We keep getting asked for a very small strain wave reducer for robot fingers, grippers and little arms. Customers bring their own motor and link and want just the gear between them. I'd like us to make one: 30:1, 1,500 a year. It has to fit inside 25 mm diameter and 7 mm length and weigh under 13 g. Rated output torque is 0.08 N m, with 0.15 at starts and stops and 0.25 for a rare knock. Input runs up to 10,000 rpm. Play at the output should stay under 30 arc seconds. The finger hangs on the reducer alone, so it also has to take 5 N sideways, 50 mm out.

The motor's adapter stands still. It has a 15 mm recess and six M1.6 screws on an 11.5 mm circle, which stick out up to 2.5 mm past its face. The motor shaft is 2.3 mm and sticks out 5 mm from the same face. The link is a flat plate with six M1.6 positions on a 19.4 mm circle. Some customers have them tapped and some drilled through, and I want one version that suits both. Customers fit the motor themselves with hand tools. It's all indoor work, but there's some dust, and the outside of the joint is often bare.

This is a premium product: people pay for precision, so cost comes second, but don't waste money. We're a small precision turning shop. We have no hob for teeth this fine, and our grinders only do round work. At this volume I won't pay for forming dies or moulds.

**Design reasoning**

## What the numbers ask for

- **Torque.** 0.25 N m on a 7.62 mm pitch circle is 0.25 / 0.00381 = 66 N at the teeth. The input needs 0.08 / 30 = 2.7 mN m at rated load and 8.3 mN m in a knock, before losses.
- **Fatigue.** The flexible gear bends twice per input turn, 20,000 times a minute at full speed. Endurance governs it, not yield.
- **Tipping.** 5 N at 50 mm is 0.25 N m, with no second bearing to help.
- **Play.** 30 arc seconds at the teeth is 0.0006 mm. No machining tolerance gives that, so gears must be measured and paired.
- **Height.** 7 mm must hold gear, bearing and a grip on the shaft.

## Fitting it into 7 mm

| Choice | Taken | Rejected, and why |
|---|---|---|
| Flexible gear | Hat: its diaphragm spreads outward to a rim at the link's bolts | Cup: under a 5.5 mm cam it needs a 0.5 screw head, 0.5 boss and 1.2 of thread, 7.7 mm in all. Flat ring with two toothed rings: the second mesh adds its own play |
| Main bearing | One row of crossed rollers, tracks ground into our own rings | Two 12 x 18 x 4 ball bearings: 8 mm tall |
| Getting rollers in | Inner ring split at the track's root | Filling plug: puts a joint across the track |
| Input support | Motor shaft carries the cam | Own 2.5 x 6 x 1.8 bearing under the cam: 7.3 mm |

The circular spline is the fixed flange. The flexspline's rim is screwed under the housing, which turns with the link. The unit is 22 mm across and 6.3 mm tall. The diameter leaves 0.45 mm of steel outside the link's 1.7 mm holes.

## Teeth inside an 11.5 mm bolt circle

Two waves and 30:1 give 60 teeth on the flexspline and 62 on the circular spline. Module 0.127 makes the pitch circle 7.62 mm. The 8.4 mm chamfered mouth then leaves a 0.2 mm land to the chamfered screw recesses, so the gear can hardly grow.

The cam bends the wall 0.09 mm out and in at the balls. Unbent, the flexspline's 7.66 mm tips pass inside the other gear's 7.68 mm tips at any angle, so the flange drops on freely.

## A wall that bends 20,000 times a minute

The barrel and diaphragm are 0.06 mm thick and the band under the teeth 0.09 mm. In a knock the barrel's shear is 250 / (2π × 3.63² × 0.06) = 50 MPa.

Bending is worse. A plain ring as thick as the band sees 3 × 210,000 × 0.09 × 0.09 / (2 × 3.65²) = 190 MPa, and the teeth concentrate it in their roots. I make the teeth thin, 0.08 mm on the pitch circle, with wide roots of 0.1 mm radius.

My estimate at 0.15 N m is ±490 MPa about a mean of 135, still to be tested. Polished steel at 43 HRC endures about 600 MPa and breaks at 1,350, so the safety is 1 / (490/600 + 135/1,350) = 1.09. As cut it endures only about 450, so the roots must be polished.

The diaphragm's underside sits 1.14 mm above the link's face. It has 0.1 mm to flex in, under the lower ring.

## One row of rollers for the whole finger

46 rollers of 1 mm sit on a 15 mm circle, an even number so that they alternate. Under tipping, the worst carries about 4 × 250 / (23 × 15 × 0.71) = 4 N, or 5 N with the side load itself. On the housing's relieved flank, 0.57 mm wide, that is roughly 800 MPa of contact pressure. ISO 76 rates such contacts at 4,000, which takes 25 times the load, so preload has room too.

The track lies at 2.1 mm height, leaving 0.8 mm of steel below the slots for the link's bolts. A lip seal closes its outer side against dust.

## Gripping the motor shaft

The cam presses into a thin 5.4 x 7.2 x 2 mm ball bearing. A hub below it holds two M1.6 set screws. At an assumed 100 N each they hold 2 × 100 × 0.15 × 1.15 = 34.5 mN m, against 8.3 needed before losses. They need 4.7 mm of shaft, and 5 is there.

Nothing in the reducer forgives an off-centre motor, so the adapter must centre on the flange's ground 15 mm rim.

## Links tapped or drilled

The housing has six tapped M1.6 holes for drilled links. Between them are six slots with 1.7 mm through holes, whose screws reach down into tapped links. The rim repeats all twelve holes.

Three M1.2 screws, at an assumed 200 N each, hold the rim by themselves: 3 × 200 N × 0.15 × 9.5 mm = 0.86 N m, against 0.25 in a knock.

## Cut from bar, with no hob

| Piece | Material | Process |
|---|---|---|
| Housing, inner ring, lower ring | bearing steel 100Cr6 | turned, drilled, hardened through, tracks and faces ground, blackened |
| Flexspline | alloy steel 42CrMo4, 42 to 44 HRC | bored, teeth broached while the barrel is thick, then turned thin, ground, polished |
| Circular spline | alloy steel 42CrMo4, tempered | turned, teeth broached, pilots ground on a mandrel in the teeth |
| Cam | alloy steel 42CrMo4, tempered | turned, oval milled and bore reamed in one holding |
| Flexible bearing | 100Cr6, PA6 cage | bought to order, cage cut from tube, greased |
| Rollers | 100Cr6 | bought, graded |
| Lip seal | rubber NBR | bought to order, turned from tube |
| M1.2 screws | stainless steel 304 | bought |
| Dowels, set screws | steel | bought |

1,500 a year doesn't pay for forming dies. The geared parts are cut from bar already hardened, since a quench would warp such walls and teeth. Broaching replaces the missing hob. The oval has to be milled because we grind only rounds, so cams are sorted by girth to the bearings' bores.

## Building it from underneath

1. Set the housing and inner ring underside up on a stepped nest. Slide in 23 rollers sideways, then 23 endways between them.
2. Fit the lower ring and its six screws, then the seal.
3. Pass the flexspline up through the lower ring's 8 mm bore and screw on its rim.
4. Lower the circular spline onto its dowel and start its screws.
5. Press the flexible bearing onto the cam and turn the pair in slowly until the teeth find their spaces. Tighten the flange screws with the input turning, which centres the mesh.

The customer pushes the cam out from below, locks it on the shaft level with the adapter's face, and enters it with the motor. It comes out the same way for fresh grease. There are no cables inside; the shaft fills the bore, so the joint's own cables pass outside.

## Against the brief

| Target | Verdict |
|---|---|
| 25 x 7 mm | Met: 22 x 6.3 |
| Under 13 g | About 11 g by estimate; to be weighed |
| 30:1 | Met: 60 / 2 |
| 0.08 N m rated | To be tested |
| 0.15 N m at starts and stops | To be tested; estimated safety only 1.09 |
| 0.25 N m in a knock | To be tested; rare events only |
| 10,000 rpm | To be tested |
| Play under 30 arc seconds | To be tested on every unit |
| 5 N at 50 mm | Met: about 5 N on the worst roller, 800 of 4,000 MPa; at 200 N each, the three flange screws keep their joint shut up to 600 N × 2.5 mm = 1.5 N m, against 0.25 |
| Adapter, shaft, both kinds of link | Met in nominal size: 2.6 mm of room for the adapter's 2.5 mm of screw; the flange's fit in the 15 mm recess must still be toleranced |
| Fitting with hand tools | Met: two set screws, then a tapped link's screws while the slots are still open from above, then the adapter's bolts |
| Dust | Met only once fitted: the lip seal closes the track's outer side, but adapter and link must cover the open gear above and below |
| Our machines, no forming dies or moulds | The pieces we make need no hob, die or mould, but broaching such fine teeth at 43 HRC needs a cutting trial; the lip seal and flexible bearing are made to order, and their makers' tooling is not costed. A mould for either would break the brief, so the seal is turned from NBR tube and the bearing's cage cut from PA6 tube, at a higher price apiece; whether the seal's 0.15 mm web can be cut cleanly is to be tested |
| 1,500 a year | Not shown: hours for broaching, polishing and pairing must be worked out |
| Bare outside | Not shown: the housing is blackened, but rim and flange are plain steel and need a rust protection chosen |
| Cost | Not costed; our hours and both made-to-order parts must be priced before release |

Weak spots still open:

- The fatigue margin rests on microns of wave and tooth profile, so the root stress must be worked out at the worst tolerances, broaches need checking and the first units a life test. The customer's drive must limit the torque.
- 0.005 mm of error in the wave moves a flank by 0.005 × tan 25° = 0.002 mm, over three times the play allowed. The pairing has to take that up, so its steps, and whether each cam must stay with its gears, have to be settled first.
- Wind-up at rated torque is about 350 arc seconds by estimate, far more than the play; customers must be asked whether it suits them.
- In a knock the diaphragm may use nearly all of its 0.1 mm; the knock test must show that it stays clear of the lower ring, or the gap must grow.

design.py (build123d, millimetres) builds the pieces and their assembly, and ends with product, the parts list, where each made piece names the folder of its shop programs. Its other words: bodies: what moves as one, the first standing still; joins: how the copies of a body hold; joints: a tree, each at 0 in the pose drawn; flexible: thin and springy; couples: gears, screws, belts and cables; order: each copy with the way it comes from, and how far; show: about six seconds of the product at work; stands: false if it is held, hung or bolted down; mounted: what a wall, door or bench holds; hosted: borne by the machine named in part_of; bends: pressed aside as the other moves; part_of: the larger machine; yearly: how many are made in a year; spec: the ratings, loads, sizes and flows of such a product.

FILE: design.py
"""Miniature hat-type strain wave reducer, size 3, ratio 30:1, sold without a motor.

An oval cam in a flexible ball bearing bends the flexspline's 60 teeth into the circular spline's 62 at two places.
The circular spline is the flange that is bolted to the motor's adapter. The flexspline's rim is screwed under the
housing, which carries the load and turns on crossed rollers round a split inner ring.
"""

import math

from build123d import *


# Stack, from the rim's underside up
OUTER_D = 22
RIM_H = 0.8
HOUSING_H = 3.5
STEP_H = 0.4
FLANGE_D = 15
FLANGE_H = 1.6
HOUSING_TOP = RIM_H + HOUSING_H
RING_TOP = HOUSING_TOP + STEP_H
TOP = RING_TOP + FLANGE_H
EDGE = 0.1  # edge breaks and lead-ins
RIM_PILOT_D = 16.6
RIM_PILOT_H = 0.4
FLANGE_PILOT_H = 0.7
PILOT_PLAY = 0.005  # off each spigot's diameter; spigot and bore are ground
PILOT_ROOT_R = 0.05  # the wheel's corner, which the bore's chamfer clears
PILOT_ROOM = 0.05  # over the rim's spigot
DRILL_POINT = 118

# Mounting faces, for ISO metric M1.6 bolts; the slots take JCIS 10-70 pan heads, 2.4 across
BOLTS = 6
BOLT_D = 1.6
BOLT_PITCH = 0.35
BOLT_CLEAR_D = 1.7
HOUSING_PCD = 19.4
HOUSING_SINK_D = 1.7
SLOT_W = 2.8
SLOT_DEPTH = 1.2
SLOT_BLEND = 0.1
SLOT_ANGLE = 180 / BOLTS
SLOT_SINK_D = 1.9  # sunk with a drill's point, since a 90 degree cutter is wider than the slot
FLANGE_PCD = 11.5
FLANGE_SINK_D = 1.8
FLANGE_CHAMFER = 0.25
BOLT_ROOM = 1  # for the bolts' ends, in the inner ring

# Assembly screws: JCIS 10-70 miniature cross-head, M1.2
SCREWS = 3
SCREW_D = 1.2
SCREW_PITCH = 0.25
SCREW_CLEAR_D = 1.3
TAP_ROOM = 0.5  # drilled beyond the thread
HEAD_D = 1.8
HEAD_H = 0.5
HEAD_R = 0.2
CROSS_D = 1.3
CROSS_W = 0.3
CROSS_DEPTH = 0.6
RECESS_D = 2.4
RECESS_DEPTH = 1
RECESS_SINK_D = 2.7
FLANGE_SCREW_ANGLE = 30
FLANGE_SCREW_L = 2
RING_SCREW_L = 2
RIM_SCREW_L = 2.5
RIM_TAP_DEPTH = 2.3
RIM_PCD = 19
RIM_SCREW_ANGLE = 15
HEAD_SINK_D = 2.1
HEAD_SUNK = (HEAD_SINK_D - HEAD_D) / 2 - EDGE

# Dowels: ISO 2338 h8, each set in retaining compound with its lower end standing out by a gauged length; the holes take a pin 0.25 too long
DOWEL_D = 0.8
DOWEL_SEAT_D = 0.82  # reamed before the quench, which the compound's gap allows for
DOWEL_CLEAR_D = 0.85
DOWEL_OUT = 0.6
RIM_DOWEL_L = 2
RIM_DOWEL_ANGLE = 75
RIM_DOWEL_DEPTH = 2.3  # in the housing
RING_DOWEL_L = 4
RING_DOWEL_ANGLE = 90
RING_DOWEL_DEPTH = 1.2  # in the circular spline

# Crossed roller bearing, its inner ring split at the track's root; rollers graded in steps of 0.001 take up its play
TRACK_D = 15
TRACK_Z = 2.1  # leaves 0.8 of steel between the track and the bolts' slots
TRACK_GAP = 0.2  # on diameter, from the track circle to each ring
TRACK_RELIEF = 0.4
ROLLERS = 46
ROLLER_D = 1
ROLLER_L = 0.95
ROLLER_EDGE = 0.06
TRACK_V = ROLLER_D / math.sqrt(2)
RING_D = TRACK_D - TRACK_GAP
RING_BORE = 9
FLANK_H = TRACK_V - TRACK_GAP / 2
HOUSING_BORE = TRACK_D + TRACK_GAP
SLEEVE_BORE = 8
SLEEVE_H = 1.5
KNEE_ROOM = 0.2  # a chamfer in the sleeve's bore, over the flexspline's knee
SEAL_D = 15.6
SEAL_H = 0.6
SEAL_WEB = 0.15
SEAL_TIGHT = 0.05  # at its rim and at its lip: a fifth of its section in all

# Gear set. Under load six or seven teeth bear beside each end of the long axis, where 0.005 more or less wave moves a flank by 0.002 at most.
# So the cam doesn't set the backlash: the two gears are measured over pins, and paired to take it up.
MODULE = 0.127  # 200 diametral pitch
PRESSURE_ANGLE = 25  # the slope of a tooth's path as it enters
FLEX_TEETH = 60
RING_TEETH = 62
RATIO = FLEX_TEETH / (RING_TEETH - FLEX_TEETH)
TOOTH_T = 0.08  # flexspline, on the pitch circle, just under its tips: thin, to leave wide roots that bend evenly
ROOT_R = 0.1  # nearly a full round, against fatigue
WAVE = 0.09  # how far the cam bends the wall out and in, at the balls: 0.7 module, as low ratios have it
WAVE_ANGLE = 110  # the cam's long axis
FLEX_BORE = 7.2
FLEX_LEAD = 0.03  # chamfer in the mouth
FLEX_ROOT_D = 7.38
FLEX_TIP_D = 7.66
FLEX_TOP = TOP - 0.2
FLEX_FACE = 1.8
TEETH_Z = FLEX_TOP - FLEX_FACE
TIP_RELIEF = 0.05  # off the tips at their lower ends, where the coning barrel has less wave to pass them by
TIP_RELIEF_H = 1.2
TEETH_RUN_OUT = 0.4
BAND_Z = TEETH_Z - TEETH_RUN_OUT
WALL = 0.06  # barrel and diaphragm, 0.8% of the pitch circle
BARREL_D = FLEX_BORE + 2 * WALL
KNEE_R = 0.5
DIAPHRAGM_Z = RIM_H + RIM_PILOT_H
KNEE_Z = DIAPHRAGM_Z + KNEE_R
DIAPHRAGM_D = 15.2
DIAPHRAGM_ROOM = 0.1  # to flex in, under the lower ring
RING_BOTTOM = DIAPHRAGM_Z + DIAPHRAGM_ROOM
RING_TIP_D = 7.68  # passes over the round flexspline at any angle
RING_ROOT_D = 7.92
SPACE_W = 0.156  # between the circular spline's straight flanks, on the circle of their tips
RING_RELIEF = 0.002  # off each flank at its tip, so that the tooth which enters the mesh takes its load gradually
RING_RELIEF_H = 0.03
RING_LEAD_D = 8.1  # chamfer on the teeth's lower ends
MOUTH_D = 8.4

# Wave generator
CAM_D = 5.4  # mean of the long and the short axis
CAM_TIGHT = 0.002  # 80 MPa of stretch in the inner race; cams are sorted by their girth to the bearings' bores
INPUT_BORE = 2.3  # H7, for the 2.3 mm shaft of small DC motors
INPUT_SINK_D = 2.6
BEARING_W = 2  # reaches down to the teeth's lower ends
BEARING_PLAY = 0.006  # on diameter, as fitted
RACE_T = 0.15
RACE_EDGE = 0.03
RACE_PLAY = 0.004  # off the outer race's diameter
RACE_LEAD = 0.1  # a taper under the outer race: with the mouth's chamfer it spans the wave and 0.04 more
RACE_LEAD_H = 0.3
RACE_WAVE = WAVE + RACE_PLAY / 2  # each play closes on the long axis
CAM_WAVE = RACE_WAVE + BEARING_PLAY / 2
BALLS = 21
BALL_D = 0.7
BALL_PCD = (CAM_D + FLEX_BORE) / 2
BALL_Z = TOP - BEARING_W / 2
GROOVE_R = 0.52 * BALL_D
CAGE_T = 0.25
CAGE_H = 0.75
CAGE_TOP = BALL_Z + 0.2  # the bars close over the balls
POCKET_D = 0.75
GREASE_TOP = TOP - 0.05
GREASE_BEAD_R = 0.5  # the grease swells over each ball
BEARING_Z = TOP - BEARING_W
SHOULDER_D = 5.8  # under the inner race only
SHOULDER_H = 0.3
HUB_D = 6.5
HUB_H = 3.2
HUB_TOP = BEARING_Z - SHOULDER_H
SET_SCREW_ANGLES = (30, 150)  # from the long axis: they press the shaft against the bore
SET_SCREW_L = 2
SET_SCREW_KEY = 0.7
SET_SCREW_Z = HUB_TOP - HUB_H / 2

STANDING = (Align.CENTER, Align.CENTER, Align.MIN)
HANGING = (Align.CENTER, Align.CENTER, Align.MAX)
OVER = (180, 0, 0)


def polar(r, angle):
    return r * math.cos(math.radians(angle)), r * math.sin(math.radians(angle))


def semi_axes(d, wave=CAM_WAVE):
    """A circle of diameter d, bent out and in by the wave, keeps its girth."""
    mean = d / 2 - wave**2 / (2 * d)
    return mean + wave, mean - wave


def oval(d, wave=CAM_WAVE):
    """That circle as the cam bends it, long axis on x."""
    with BuildSketch(mode=Mode.PRIVATE) as sketch:
        Ellipse(*semi_axes(d, wave))
    return sketch.sketch


def track(relief=False):
    """Section of the rollers' room: a 90 degree V inside and outside; the housing's is relieved at its root."""
    with BuildSketch(mode=Mode.PRIVATE) as sketch:
        with Locations((TRACK_D / 2, TRACK_Z)):
            Rectangle(ROLLER_D, ROLLER_D, rotation=45)
            if relief:
                Rectangle(2 * TRACK_V, TRACK_RELIEF)
    return sketch.sketch


def rims(part, z):
    """A turned part's circular edges at height z, from the axis outward."""
    return part.edges().filter_by(GeomType.CIRCLE).filter_by_position(Axis.Z, z - 0.001, z + 0.001).sort_by(SortBy.RADIUS)


def drilled(d, depth):
    """A blind hole with its drill's point, from z = 0 down."""
    with BuildPart(mode=Mode.PRIVATE) as hole:
        Cylinder(d / 2, depth, align=HANGING)
        with Locations((0, 0, -depth)):
            Cone(0, d / 2, d / 2 / math.tan(math.radians(DRILL_POINT / 2)), align=HANGING)
    return hole.part


def screw_hole(depth):
    """A blind M1.2 hole, tapped from z = 0 down to that depth."""
    core = drilled(SCREW_D - SCREW_PITCH, depth + TAP_ROOM)
    with BuildPart(mode=Mode.PRIVATE) as hole:
        Cylinder(SCREW_D / 2, depth, align=HANGING)
        add(core)
    return hole.part


def flank(r):
    """Half the thickness of an involute flexspline tooth at radius r, in degrees."""
    pressure = math.radians(PRESSURE_ANGLE)
    at_r = math.acos(MODULE * FLEX_TEETH / 2 * math.cos(pressure) / r)
    return math.degrees(TOOTH_T / (MODULE * FLEX_TEETH) + math.tan(pressure) - pressure - math.tan(at_r) + at_r)


def flex_space():
    """A tooth space of the flexspline, on +x: two involute flanks, blended into a land on the root circle."""
    root, end = FLEX_ROOT_D / 2, FLEX_TIP_D / 2 + 0.02  # the flanks run on past the turned tips
    left, right = ([polar(r, side * (180 / FLEX_TEETH - flank(r))) for r in (root, (root + end) / 2, end)] for side in (1, -1))
    with BuildSketch(mode=Mode.PRIVATE) as sketch:
        with BuildLine():
            ThreePointArc(*right)
            Line(right[-1], left[-1])
            ThreePointArc(*left)
            ThreePointArc(left[0], (root, 0), right[0])
        make_face()
        fillet(sketch.vertices().group_by(Axis.X)[0], ROOT_R)
    return sketch.sketch


def ring_outline():
    """The corners of the circular spline's teeth, whose flanks are straight and relieved at their tips."""
    slope = math.tan(math.radians(PRESSURE_ANGLE))
    side = [(d, SPACE_W - (d - RING_TIP_D) * slope) for d in (RING_ROOT_D, RING_TIP_D + 2 * RING_RELIEF_H)]
    side.append((RING_TIP_D, SPACE_W + 2 * RING_RELIEF))
    corners = [(d, -width) for d, width in reversed(side)] + side
    return [polar(d / 2, WAVE_ANGLE + 360 * k / RING_TEETH + math.degrees(width / d)) for k in range(RING_TEETH) for d, width in corners]


def ball_places():
    a, b = semi_axes(BALL_PCD)
    return [(a * x, b * y, BALL_Z) for x, y in (polar(1, 360 * k / BALLS) for k in range(BALLS))]


def bolt_slot():
    """An open slot for a bolt's head, from z = 0 down: its floor blended, its top edge broken."""
    with BuildPart(mode=Mode.PRIVATE) as slot:
        with BuildSketch():
            SlotCenterToCenter(SLOT_W, SLOT_W)
        extrude(amount=-SLOT_DEPTH)
        fillet(slot.edges().group_by(Axis.Z)[0], SLOT_BLEND)
        with BuildSketch(Plane.XY.offset(-EDGE)):
            SlotCenterToCenter(SLOT_W, SLOT_W)
        extrude(amount=2 * EDGE, taper=-45)
    return slot.part


def make_housing():
    """The output, and the crossed roller bearing's outer ring."""
    groove, tapped, dowel_hole = track(relief=True), screw_hole(RIM_TAP_DEPTH), drilled(DOWEL_SEAT_D, RIM_DOWEL_DEPTH)
    slot = bolt_slot()
    with BuildPart() as housing:
        with Locations((0, 0, RIM_H)):
            Cylinder(OUTER_D / 2, HOUSING_H, align=STANDING)
            Cylinder(RIM_PILOT_D / 2, RIM_PILOT_H + PILOT_ROOM, align=STANDING, mode=Mode.SUBTRACT)  # takes the rim's spigot
        with Locations((0, 0, HOUSING_TOP)):
            CounterBoreHole(HOUSING_BORE / 2, SEAL_D / 2, SEAL_H)
        levels = housing.edges().filter_by(GeomType.CIRCLE).group_by(Axis.Z)
        chamfer(levels[0] + levels[-1], EDGE)
        with BuildSketch(Plane.XZ):
            add(groove)
        revolve(axis=Axis.Z, mode=Mode.SUBTRACT)
        with Locations((0, 0, HOUSING_TOP)), PolarLocations((HOUSING_PCD + SLOT_W) / 2, BOLTS, SLOT_ANGLE):
            add(slot, mode=Mode.SUBTRACT)
        with Locations((0, 0, HOUSING_TOP - SLOT_DEPTH)), PolarLocations(HOUSING_PCD / 2, BOLTS, SLOT_ANGLE):
            CounterSinkHole(BOLT_CLEAR_D / 2, SLOT_SINK_D / 2, counter_sink_angle=DRILL_POINT)
        with Locations((0, 0, HOUSING_TOP)), PolarLocations(HOUSING_PCD / 2, BOLTS):
            CounterSinkHole(BOLT_D / 2, HOUSING_SINK_D / 2, counter_sink_angle=90)
        # The rim's screws and dowel
        with Locations((0, 0, RIM_H)):
            with PolarLocations(RIM_PCD / 2, SCREWS, RIM_SCREW_ANGLE):
                add(tapped, rotation=OVER, mode=Mode.SUBTRACT)
            with Locations(polar(RIM_PCD / 2, RIM_DOWEL_ANGLE)):
                add(dowel_hole, rotation=OVER, mode=Mode.SUBTRACT)
    return housing.part


def make_inner_ring():
    """Carries the circular spline, and the inner track's upper flank."""
    groove, bolt_room = track(), drilled(BOLT_CLEAR_D, BOLT_ROOM)
    with BuildPart() as ring:
        with BuildSketch(Plane.XY.offset(TRACK_Z)):
            Circle(RING_D / 2)
            Circle(RING_BORE / 2, mode=Mode.SUBTRACT)
        extrude(amount=RING_TOP - TRACK_Z)
        chamfer([*rims(ring, RING_TOP), rims(ring, TRACK_Z)[0]], EDGE)
        with BuildSketch(Plane.XZ):
            add(groove)
        revolve(axis=Axis.Z, mode=Mode.SUBTRACT)
        # Room for the bolts' ends, tapped on through for the lower ring's screws; the flange's screws and the dowel
        with Locations((0, 0, RING_TOP)):
            with PolarLocations(FLANGE_PCD / 2, BOLTS):
                add(bolt_room, mode=Mode.SUBTRACT)
                Hole(SCREW_D / 2)
            with PolarLocations(FLANGE_PCD / 2, SCREWS, FLANGE_SCREW_ANGLE):
                Hole(SCREW_D / 2)
            with Locations(polar(FLANGE_PCD / 2, RING_DOWEL_ANGLE)):
                Hole(DOWEL_SEAT_D / 2)
    return ring.part


def make_lower_ring():
    # Shuts the rollers in, with the inner track's lower flank; its sleeve centres it in the inner ring and stiffens it
    groove = track()
    with BuildPart() as ring:
        with Locations((0, 0, TRACK_Z)):
            Cylinder(RING_D / 2, TRACK_Z - RING_BOTTOM, align=HANGING)
            Cylinder((RING_BORE - PILOT_PLAY) / 2, SLEEVE_H, align=STANDING)
            Hole(SLEEVE_BORE / 2)
        fillet(rims(ring, TRACK_Z)[0], PILOT_ROOT_R)
        chamfer(rims(ring, TRACK_Z + SLEEVE_H)[-1], EDGE)
        chamfer(rims(ring, RING_BOTTOM)[0], KNEE_ROOM)
        with BuildSketch(Plane.XZ):
            add(groove)
        revolve(axis=Axis.Z, mode=Mode.SUBTRACT)
        with Locations((0, 0, RING_BOTTOM)):
            with PolarLocations(FLANGE_PCD / 2, BOLTS), Locations(Rot(*OVER)):
                CounterSinkHole(SCREW_CLEAR_D / 2, HEAD_SINK_D / 2, counter_sink_angle=90)
            with Locations(polar(FLANGE_PCD / 2, RING_DOWEL_ANGLE)):
                Hole(DOWEL_CLEAR_D / 2)
    return ring.part


def make_flexspline():
    # Drawn round and free, as it is made. Fitted, it takes the outer race's oval: its teeth then stand up to 0.1 deep in the
    # circular spline's on the long axis, and clear their tips by as much on the short one
    bore, barrel, tip, recess = FLEX_BORE / 2, BARREL_D / 2, FLEX_TIP_D / 2, DIAPHRAGM_D / 2
    pilot, under = (RIM_PILOT_D - PILOT_PLAY) / 2, DIAPHRAGM_Z - WALL
    space = flex_space()
    with BuildPart() as hat:
        # Diaphragm, rim with its spigot, knee, barrel and band
        with BuildSketch(Plane.XZ):
            with BuildLine():
                Line((barrel + KNEE_R, under), (recess - KNEE_R, under))
                RadiusArc((recess - KNEE_R, under), (recess, under - KNEE_R), KNEE_R)
                Polyline((recess, under - KNEE_R), (recess, EDGE), (recess + EDGE, 0), (OUTER_D / 2 - EDGE, 0), (OUTER_D / 2, EDGE), (OUTER_D / 2, RIM_H),
                         (pilot, RIM_H), (pilot, DIAPHRAGM_Z - EDGE), (pilot - EDGE, DIAPHRAGM_Z), (barrel + KNEE_R, DIAPHRAGM_Z))
                RadiusArc((barrel + KNEE_R, DIAPHRAGM_Z), (barrel, KNEE_Z), KNEE_R)
                Polyline((barrel, KNEE_Z), (barrel, BAND_Z), (tip - TIP_RELIEF, TEETH_Z), (tip, TEETH_Z + TIP_RELIEF_H), (tip, FLEX_TOP - EDGE),
                         (tip - EDGE, FLEX_TOP), (bore + FLEX_LEAD, FLEX_TOP), (bore, FLEX_TOP - FLEX_LEAD), (bore, KNEE_Z))
                RadiusArc((bore, KNEE_Z), (barrel + KNEE_R, under), -KNEE_R - WALL)
            make_face()
        revolve(axis=Axis.Z)
        fillet(rims(hat, RIM_H)[0], PILOT_ROOT_R)
        with BuildSketch(Plane.XY.offset(BAND_Z)):
            with PolarLocations(0, FLEX_TEETH, WAVE_ANGLE + 180 / FLEX_TEETH):
                add(space)
        extrude(amount=TOP - BAND_Z, mode=Mode.SUBTRACT)
        # A hole under each of the housing's, the dowel's and the screws'
        with Locations((0, 0, RIM_H)):
            with PolarLocations(HOUSING_PCD / 2, 2 * BOLTS):
                Hole(BOLT_CLEAR_D / 2)
            with Locations(polar(RIM_PCD / 2, RIM_DOWEL_ANGLE)):
                Hole(DOWEL_CLEAR_D / 2)
        with PolarLocations(RIM_PCD / 2, SCREWS, RIM_SCREW_ANGLE), Locations(Rot(*OVER)):
            CounterSinkHole(SCREW_CLEAR_D / 2, HEAD_SINK_D / 2, counter_sink_angle=90)
    return hat.part


def make_circular_spline():
    """Also the flange that the motor's adapter is bolted to."""
    bottom = RING_TOP - FLANGE_PILOT_H
    with BuildPart() as spline:
        with Locations((0, 0, RING_TOP)):
            Cylinder(FLANGE_D / 2, FLANGE_H, align=STANDING)
            Cylinder((RING_BORE - PILOT_PLAY) / 2, FLANGE_PILOT_H, align=HANGING)  # spigot
        chamfer(rims(spline, TOP), FLANGE_CHAMFER)
        chamfer([*rims(spline, bottom), rims(spline, RING_TOP)[-1]], EDGE)
        fillet(rims(spline, RING_TOP)[0], PILOT_ROOT_R)
        with Locations((0, 0, TOP)):
            CounterSinkHole(RING_TIP_D / 2 - EDGE, MOUTH_D / 2, counter_sink_angle=90)
        with Locations(Pos(0, 0, bottom) * Rot(*OVER)):
            CounterSinkHole(RING_TIP_D / 2 - EDGE, RING_LEAD_D / 2, counter_sink_angle=90)
        with BuildSketch():
            Polygon(*ring_outline(), align=None)
        extrude(amount=TOP, mode=Mode.SUBTRACT)
        with Locations((0, 0, TOP)):
            with PolarLocations(FLANGE_PCD / 2, BOLTS):
                CounterSinkHole(BOLT_D / 2, FLANGE_SINK_D / 2, counter_sink_angle=90)
            with PolarLocations(FLANGE_PCD / 2, SCREWS, FLANGE_SCREW_ANGLE):
                CounterSinkHole(RECESS_D / 2, RECESS_SINK_D / 2, RECESS_DEPTH, counter_sink_angle=90)
                Hole(SCREW_CLEAR_D / 2)
        with Locations((*polar(FLANGE_PCD / 2, RING_DOWEL_ANGLE), RING_TOP)):
            Cylinder(DOWEL_CLEAR_D / 2, RING_DOWEL_DEPTH, align=STANDING, mode=Mode.SUBTRACT)
    return spline.part


def make_cam():
    lobe = oval(CAM_D + CAM_TIGHT)
    with BuildPart() as cam:
        # Hub and the bearing's shoulder
        with Locations((0, 0, HUB_TOP)):
            Cylinder(HUB_D / 2, HUB_H, align=HANGING)
            chamfer(cam.edges().filter_by(GeomType.CIRCLE), EDGE)
            Cylinder(SHOULDER_D / 2, SHOULDER_H, align=STANDING)
        with BuildSketch(Plane.XY.offset(BEARING_Z)):
            add(lobe)
        extrude(amount=BEARING_W)
        chamfer(cam.edges().group_by(Axis.Z)[-1], EDGE)
        with Locations((0, 0, TOP)):
            CounterSinkHole(INPUT_BORE / 2, INPUT_SINK_D / 2, counter_sink_angle=90)
        # Tapped for the set screws
        with Locations(*[Plane((0, 0, SET_SCREW_Z), z_dir=(*polar(1, angle), 0)) for angle in SET_SCREW_ANGLES]):
            Cylinder(BOLT_D / 2, HUB_D, align=STANDING, mode=Mode.SUBTRACT)
    return cam.part


def race(bore, outer_d, groove_d, wave, lead=False):
    """A ring of the flexible bearing as it sits on the cam; groove_d is the circle on which its groove is centred."""
    outside, inside = oval(outer_d, wave), oval(bore, wave)
    a, b = semi_axes(groove_d, wave)
    with BuildPart() as ring:
        with BuildSketch(Plane.XY.offset(BEARING_Z)):
            add(outside)
            add(inside, mode=Mode.SUBTRACT)
        extrude(amount=BEARING_W)
        chamfer(ring.edges().group_by(Axis.Z)[-1], RACE_EDGE)
        underside = ring.faces().sort_by(Axis.Z)[0]
        if lead:
            chamfer(underside.outer_wire().edges(), RACE_LEAD, RACE_LEAD_H, reference=underside)
        else:
            chamfer(underside.edges(), RACE_EDGE)
        # Ball groove
        with BuildLine(Plane.XY.offset(BALL_Z)) as path:
            EllipticalCenterArc((0, 0), a, b, 0, arc_size=360)
        with BuildSketch(Plane((a, 0, BALL_Z), x_dir=(0, 0, 1), z_dir=(0, 1, 0))):
            Circle(GROOVE_R)
        sweep(path=path.line, mode=Mode.SUBTRACT)
    return ring.part


def make_inner_race():
    return race(CAM_D, CAM_D + 2 * RACE_T, BALL_PCD - BALL_D + 2 * GROOVE_R, CAM_WAVE)


def make_outer_race():
    # Slides into the flexspline's mouth, which its taper spreads to the oval
    return race(FLEX_BORE - 2 * RACE_T, FLEX_BORE - RACE_PLAY, BALL_PCD + BALL_D + BEARING_PLAY - 2 * GROOVE_R, RACE_WAVE, lead=True)


def make_ball():
    with BuildPart() as ball:
        Sphere(BALL_D / 2)
    return ball.part


def make_cage():
    # A round snap cage, cut from tube, its back ring underneath; the balls ride in and out of its pockets, which are drilled through the wall
    with BuildPart() as cage:
        with BuildSketch(Plane.XY.offset(CAGE_TOP)):
            Circle((BALL_PCD + CAGE_T) / 2)
            Circle((BALL_PCD - CAGE_T) / 2, mode=Mode.SUBTRACT)
        extrude(amount=-CAGE_H)
        with Locations(*[Plane((x, y, z), z_dir=(x, y, 0)) for x, y, z in ball_places()]):
            Cylinder(POCKET_D / 2, BALL_D, mode=Mode.SUBTRACT)
    return cage.part


def make_grease():
    outside, inside = oval(FLEX_BORE - 2 * RACE_T, RACE_WAVE), oval(CAM_D + 2 * RACE_T)
    with BuildPart() as grease:
        with BuildSketch(Plane.XY.offset(CAGE_TOP)):
            add(outside)
            add(inside, mode=Mode.SUBTRACT)
        extrude(amount=GREASE_TOP - CAGE_TOP)
        with Locations(*[(x, y, TOP) for x, y, _ in ball_places()]):
            Sphere(GREASE_BEAD_R, arc_size1=60, align=HANGING)
        with Locations(*ball_places()):
            Sphere(BALL_D / 2, mode=Mode.SUBTRACT)
    return grease.part


def make_roller():
    # Each lies at 45 degrees, crossed to its neighbours
    with BuildPart() as roller:
        Cylinder(ROLLER_D / 2, ROLLER_L)
        chamfer(roller.edges().filter_by(GeomType.CIRCLE), ROLLER_EDGE)
    return roller.part


def make_seal():
    # Shuts the track to the outside; inward it shares the gears' grease. The lip points down and runs on the inner ring
    # Turned from tube, so nothing in its section is undercut
    lip, seat = RING_D / 2 - SEAL_TIGHT, SEAL_D / 2 + SEAL_TIGHT
    with BuildPart() as seal:
        with BuildSketch(Plane.XZ):
            Polygon((seat - SEAL_WEB, 0), (seat, 0), (seat, SEAL_H), (lip + EDGE, SEAL_H), (lip, SEAL_H / 2), (lip, SEAL_WEB), (lip + EDGE, SEAL_WEB),
                    (seat - SEAL_WEB, SEAL_H - SEAL_WEB), align=None)
        revolve(axis=Axis.Z)
    return seal.part


def cross_recess():
    """The driver's cross, from z = 0 down."""
    with BuildPart(mode=Mode.PRIVATE) as cross:
        Cone(CROSS_W / 2, CROSS_D / 2, CROSS_DEPTH, align=HANGING)
        with BuildSketch():
            Rectangle(2 * CROSS_D, CROSS_W)
            Rectangle(CROSS_W, 2 * CROSS_D)
            Rectangle(2 * CROSS_W, 2 * CROSS_W, rotation=45)
        extrude(amount=-CROSS_DEPTH, mode=Mode.INTERSECT)
    return cross.part


def make_flange_screw():
    cross = cross_recess()
    with BuildPart() as screw:
        Cylinder(HEAD_D / 2, HEAD_H, align=STANDING)
        Cylinder(SCREW_D / 2, FLANGE_SCREW_L, align=HANGING)
        fillet(screw.edges().sort_by(Axis.Z)[-1], HEAD_R)
        chamfer(screw.edges().sort_by(Axis.Z)[0], SCREW_PITCH / 2)
        with Locations((0, 0, HEAD_H)):
            add(cross, mode=Mode.SUBTRACT)
    return screw.part


def countersunk_screw(length):
    cross = cross_recess()
    with BuildPart() as screw:
        Cylinder(SCREW_D / 2, length, align=HANGING)
        chamfer(screw.edges().sort_by(Axis.Z)[0], SCREW_PITCH / 2)
        Cylinder(HEAD_D / 2, EDGE, align=HANGING)
        with Locations((0, 0, -EDGE)):
            Cone(0, HEAD_D / 2, HEAD_D / 2, align=HANGING)
        add(cross, mode=Mode.SUBTRACT)
    return screw.part


def make_rim_screw():
    # Countersunk, so that the load lies flat on the rim
    return countersunk_screw(RIM_SCREW_L)


def make_ring_screw():
    # Draws the lower ring up to the inner ring; countersunk, to clear the diaphragm
    return countersunk_screw(RING_SCREW_L)


def make_set_screw():
    # ISO 4026 M1.6; locks the cam on the motor's shaft, and is drawn where its tip meets that shaft
    with BuildPart() as screw:
        Cylinder(BOLT_D / 2, SET_SCREW_L, align=HANGING)
        chamfer(screw.edges().sort_by(Axis.Z)[0], BOLT_PITCH / 2)
        with BuildSketch():
            RegularPolygon(SET_SCREW_KEY / 2, 6, major_radius=False)
        extrude(amount=-BOLT_D / 2, mode=Mode.SUBTRACT)
    return screw.part


def dowel(length):
    with BuildPart() as pin:
        Cylinder(DOWEL_D / 2, length, align=STANDING)
        chamfer(pin.edges().filter_by(GeomType.CIRCLE), DOWEL_D / 10)
    return pin.part


def make_ring_dowel():
    # Passes through the inner ring, and clocks the lower ring and the circular spline
    return dowel(RING_DOWEL_L)


def make_rim_dowel():
    # Clocks the flexspline
    return dowel(RIM_DOWEL_L)


if __name__ == "__main__":
    roller, ball = make_roller(), make_ball()
    flange_screw, rim_screw, ring_screw, set_screw = make_flange_screw(), make_rim_screw(), make_ring_screw(), make_set_screw()
    wave = Rot(0, 0, WAVE_ANGLE)
    assembly = Compound(children=[
        Location() * make_housing(),  # Housing-1
        Location() * make_flexspline(),  # Flexspline-1
        Pos(*polar(RIM_PCD / 2, RIM_DOWEL_ANGLE), RIM_H - DOWEL_OUT) * make_rim_dowel(),  # Rim dowel-1
        *[place * Pos(0, 0, HEAD_SUNK) * Rot(*OVER) * rim_screw for place in PolarLocations(RIM_PCD / 2, SCREWS, RIM_SCREW_ANGLE)],  # Rim screw
        Pos(0, 0, HOUSING_TOP - SEAL_H) * make_seal(),  # Seal-1
        *[place * Pos(0, 0, TRACK_Z) * Rot(0, 45 * (-1) ** k, 0) * roller for k, place in enumerate(PolarLocations(TRACK_D / 2, ROLLERS))],  # Roller
        Location() * make_inner_ring(),  # Inner ring-1
        Location() * make_lower_ring(),  # Lower ring-1
        *[place * Pos(0, 0, RING_BOTTOM + HEAD_SUNK) * Rot(*OVER) * ring_screw for place in PolarLocations(FLANGE_PCD / 2, BOLTS)],  # Ring screw
        Pos(*polar(FLANGE_PCD / 2, RING_DOWEL_ANGLE), TRACK_Z - DOWEL_OUT) * make_ring_dowel(),  # Ring dowel-1
        Location() * make_circular_spline(),  # Circular spline-1
        *[place * Pos(0, 0, TOP - RECESS_DEPTH) * flange_screw for place in PolarLocations(FLANGE_PCD / 2, SCREWS, FLANGE_SCREW_ANGLE)],  # Flange screw
        wave * make_cam(),  # Cam-1
        *[wave * Rot(0, 0, angle) * Pos(INPUT_BORE / 2 + SET_SCREW_L, 0, SET_SCREW_Z) * Rot(0, 90, 0) * set_screw for angle in SET_SCREW_ANGLES],  # Set screw
        wave * make_inner_race(),  # Inner race-1
        wave * make_outer_race(),  # Outer race-1
        *[wave * Pos(*place) * ball for place in ball_places()],  # Ball
        wave * make_cage(),  # Cage-1
        wave * make_grease(),  # Grease-1
    ])


def copies(name, count):
    return [f"{name}-{k + 1}" for k in range(count)]


def screw_thread(start, length):
    return [{"male": True, "d": SCREW_D, "pitch": SCREW_PITCH, "from": [0, 0, start], "to": [0, 0, -length]}]


def load_roller(k):
    """Each roller comes in from below, and slides up and outward between the two flanks that are there."""
    return {"put": [f"Roller-{k + 1}"], "path": [[*polar(-TRACK_V, 360 * k / ROLLERS), -TRACK_V], [0, 0, -TRACK_Z]]}


ABOVE, BELOW = [0, 0, 1], [0, 0, -1]
FLEX_BEARING = f"flexible ball bearing {CAM_D} x {FLEX_BORE} x {BEARING_W}, greased"
BEARING_STEEL = "bearing steel 100Cr6"
# The bar is hardened and tempered before it is cut, the flexspline's to 42 to 44 HRC, since a quench would warp these walls and teeth.
GEAR_STEEL = "alloy steel 42CrMo4"
SET_SCREWS = copies("Set screw", len(SET_SCREW_ANGLES))
HALF_TURN = 180 * RATIO  # of the output, in degrees of the input

product = {
    "name": "Strain wave reducer, size 3, 30:1",
    "yearly": 1500,
    "part_of": "robot joint",
    "stands": False,
    "mounted": ["Circular spline-1"],  # bolted to the motor's adapter by its six tapped holes
    "pieces": {
        "Housing": {"folder": "housing", "material": BEARING_STEEL, "finish": "blackened steel"},
        "Inner ring": {"folder": "inner_ring", "material": BEARING_STEEL, "finish": "blackened steel"},
        "Lower ring": {"folder": "lower_ring", "material": BEARING_STEEL, "finish": "blackened steel"},
        "Flexspline": {"folder": "flexspline", "material": GEAR_STEEL, "finish": "steel", "flexible": True},
        "Circular spline": {"folder": "circular_spline", "material": GEAR_STEEL, "finish": "steel"},
        "Cam": {"folder": "cam", "material": GEAR_STEEL, "finish": "steel"},
        # Flexible bearing and seal are no catalogue sizes: a bearing maker and a seal maker supply them to order.
        # The order for the bearing calls for a cage cut from PA6 tube, since a mould is ruled out.
        "Inner race": {"bought": FLEX_BEARING, "material": BEARING_STEEL, "finish": "steel", "flexible": True},
        "Outer race": {"bought": FLEX_BEARING, "material": BEARING_STEEL, "finish": "steel", "flexible": True},
        "Ball": {"bought": FLEX_BEARING, "material": BEARING_STEEL, "finish": "steel"},
        "Cage": {"bought": FLEX_BEARING, "material": "PA6", "finish": "#e8e0c0 plastic"},
        # Teeth, barrel and rollers are greased too; only the bearing's fill is drawn
        "Grease": {"bought": FLEX_BEARING, "material": "lithium grease", "finish": "#a8b414 plastic", "grams": 0.008},
        "Roller": {"bought": f"cylindrical bearing roller {ROLLER_D} x {ROLLER_L}, graded", "material": BEARING_STEEL, "finish": "steel"},
        "Seal": {"bought": f"rotary lip seal {RING_D} x {SEAL_D} x {SEAL_H}, turned from tube", "material": "rubber NBR", "finish": "black rubber"},
        "Flange screw": {"bought": f"JCIS 10-70 pan head screw M{SCREW_D}x{FLANGE_SCREW_L}", "material": "stainless steel 304",
                         "finish": "stainless steel", "threads": screw_thread(0, FLANGE_SCREW_L)},
        "Rim screw": {"bought": f"JCIS 10-70 countersunk screw M{SCREW_D}x{RIM_SCREW_L}", "material": "stainless steel 304",
                      "finish": "stainless steel", "threads": screw_thread(-HEAD_H, RIM_SCREW_L)},
        "Ring screw": {"bought": f"JCIS 10-70 countersunk screw M{SCREW_D}x{RING_SCREW_L}", "material": "stainless steel 304",
                       "finish": "stainless steel", "threads": screw_thread(-HEAD_H, RING_SCREW_L)},
        "Set screw": {"bought": f"ISO4026 M{BOLT_D}x{SET_SCREW_L}"},
        "Ring dowel": {"bought": f"ISO2338 {DOWEL_D}x{RING_DOWEL_L}"},
        "Rim dowel": {"bought": f"ISO2338 {DOWEL_D}x{RIM_DOWEL_L}"},
    },
    # Rollers, balls, cage and grease go round midway between their two rings' speeds; each is listed with its inner ring
    # The outer race's metal turns with the flexspline; it is listed with the cam, which its oval follows
    "bodies": {
        "flange": ["Circular spline-1", "Inner ring-1", "Lower ring-1", "Ring dowel-1", *copies("Ring screw", BOLTS), *copies("Flange screw", SCREWS), *copies("Roller", ROLLERS)],
        "housing": ["Housing-1", "Seal-1", "Flexspline-1", "Rim dowel-1", *copies("Rim screw", SCREWS)],
        "wave generator": ["Cam-1", *SET_SCREWS, "Inner race-1", "Outer race-1", *copies("Ball", BALLS), "Cage-1", "Grease-1"],
    },
    "joins": [
        ["Seal-1", "Housing-1", "press"],
        ["Inner race-1", "Cam-1", "press"],
        ["Rim dowel-1", "Housing-1", "glue"],
        ["Ring dowel-1", "Inner ring-1", "glue"],
        # Thread locker; on the set screws it is a dry patch, which sets once the user has tightened them
        *[[name, "Inner ring-1", "glue"] for name in copies("Flange screw", SCREWS) + copies("Ring screw", BOLTS)],
        *[[name, "Housing-1", "glue"] for name in copies("Rim screw", SCREWS)],
        *[[name, "Cam-1", "glue"] for name in SET_SCREWS],
    ],
    # Both axes are endless. Motor, brake, encoders, cables and boards belong to the host joint.
    "joints": [
        # The motor's shaft and bearings centre the cam and keep its height; until then the flexspline's spring grips the outer race.
        {"name": "input", "type": "hinge", "on": "flange", "moves": "wave generator", "at": [0, 0, BALL_Z], "axis": ABOVE, "hosted": True},
        {"name": "output", "type": "hinge", "on": "flange", "moves": "housing", "at": [0, 0, TRACK_Z], "axis": ABOVE},
    ],
    # Each input turn sets the flexspline back by two teeth. The race only bends it: the teeth mesh with the circular spline's
    "couples": [{"follows": "output", "drive": "input", "ratio": -1 / RATIO, "between": ["Flexspline-1", "Outer race-1"]}],
    "bends": [["Flexspline-1", "Outer race-1"]],
    "order": [
        # The bearing is built underside up, on a stepped nest that holds the inner ring at its height in the housing.
        {"put": ["Housing-1"]},
        {"group": "inner ring", "steps": [
            {"put": ["Inner ring-1"]},
            {"put": ["Ring dowel-1"], "from": BELOW, "travel": 5},
        ]},
        {"put": ["@inner ring"], "from": ABOVE, "travel": 6},
        # First the rollers that go in sideways, then those that slide in endways between them.
        *[load_roller(k) for first in (1, 0) for k in range(first, ROLLERS, 2)],
        {"put": ["Lower ring-1"], "from": BELOW, "travel": 4},
        {"put": copies("Ring screw", BOLTS), "from": BELOW, "travel": 4},
        {"put": ["Seal-1"], "from": ABOVE, "travel": 4},
        {"put": ["Rim dowel-1"], "from": BELOW, "travel": 4},
        {"put": ["Flexspline-1"], "from": BELOW, "travel": 8},
        {"put": copies("Rim screw", SCREWS), "from": BELOW, "travel": 4},
        {"put": ["Circular spline-1"], "from": ABOVE, "travel": 4},
        # Started here, and tightened last with the input turning, which centres the mesh
        {"put": copies("Flange screw", SCREWS), "from": ABOVE, "travel": 5},
        # The bearing comes complete and round; these steps are its maker's
        {"group": "flexible bearing", "steps": [
            {"put": ["Inner race-1", "Outer race-1"]},
            *[{"put": [name], "from": ABOVE, "travel": 2} for name in copies("Ball", BALLS)],
            {"put": ["Cage-1"], "from": BELOW, "travel": 2},
            {"put": ["Grease-1"], "from": ABOVE, "travel": 2},
        ]},
        {"group": "wave generator", "steps": [
            {"put": ["Cam-1"]},
            {"put": ["@flexible bearing"], "from": ABOVE, "travel": 3},
            *[{"put": [name], "from": [*polar(1, WAVE_ANGLE + angle), 0], "travel": 3} for name, angle in zip(SET_SCREWS, SET_SCREW_ANGLES)],
        ]},
        # It is turned slowly under a light push, until the teeth find their spaces. The user pushes it out again from below, locks it
        # on the motor's shaft with its face level with the adapter's seat for the flange, and enters it the same way with the motor.
        {"put": ["@wave generator"], "from": ABOVE, "travel": 6},
    ],
    "show": [
        {"move": {"input": 720}, "seconds": 2, "steady": True},
        {"move": {"input": HALF_TURN}, "seconds": 2.5},
        {"move": {"input": 0}, "seconds": 2.5},
    ],
    "spec": {
        "size": [OUTER_D, OUTER_D, TOP],
        "grams": 11,
        "mates": [["Housing-1", f"PCD {HOUSING_PCD}"], ["Circular spline-1", f"PCD {FLANGE_PCD}"]],
        "loads": [{"joint": "output", "newton_metres": 0.25}],  # the momentary limit; 0.08 N m rated, 10,000 rpm in at most
    },
}
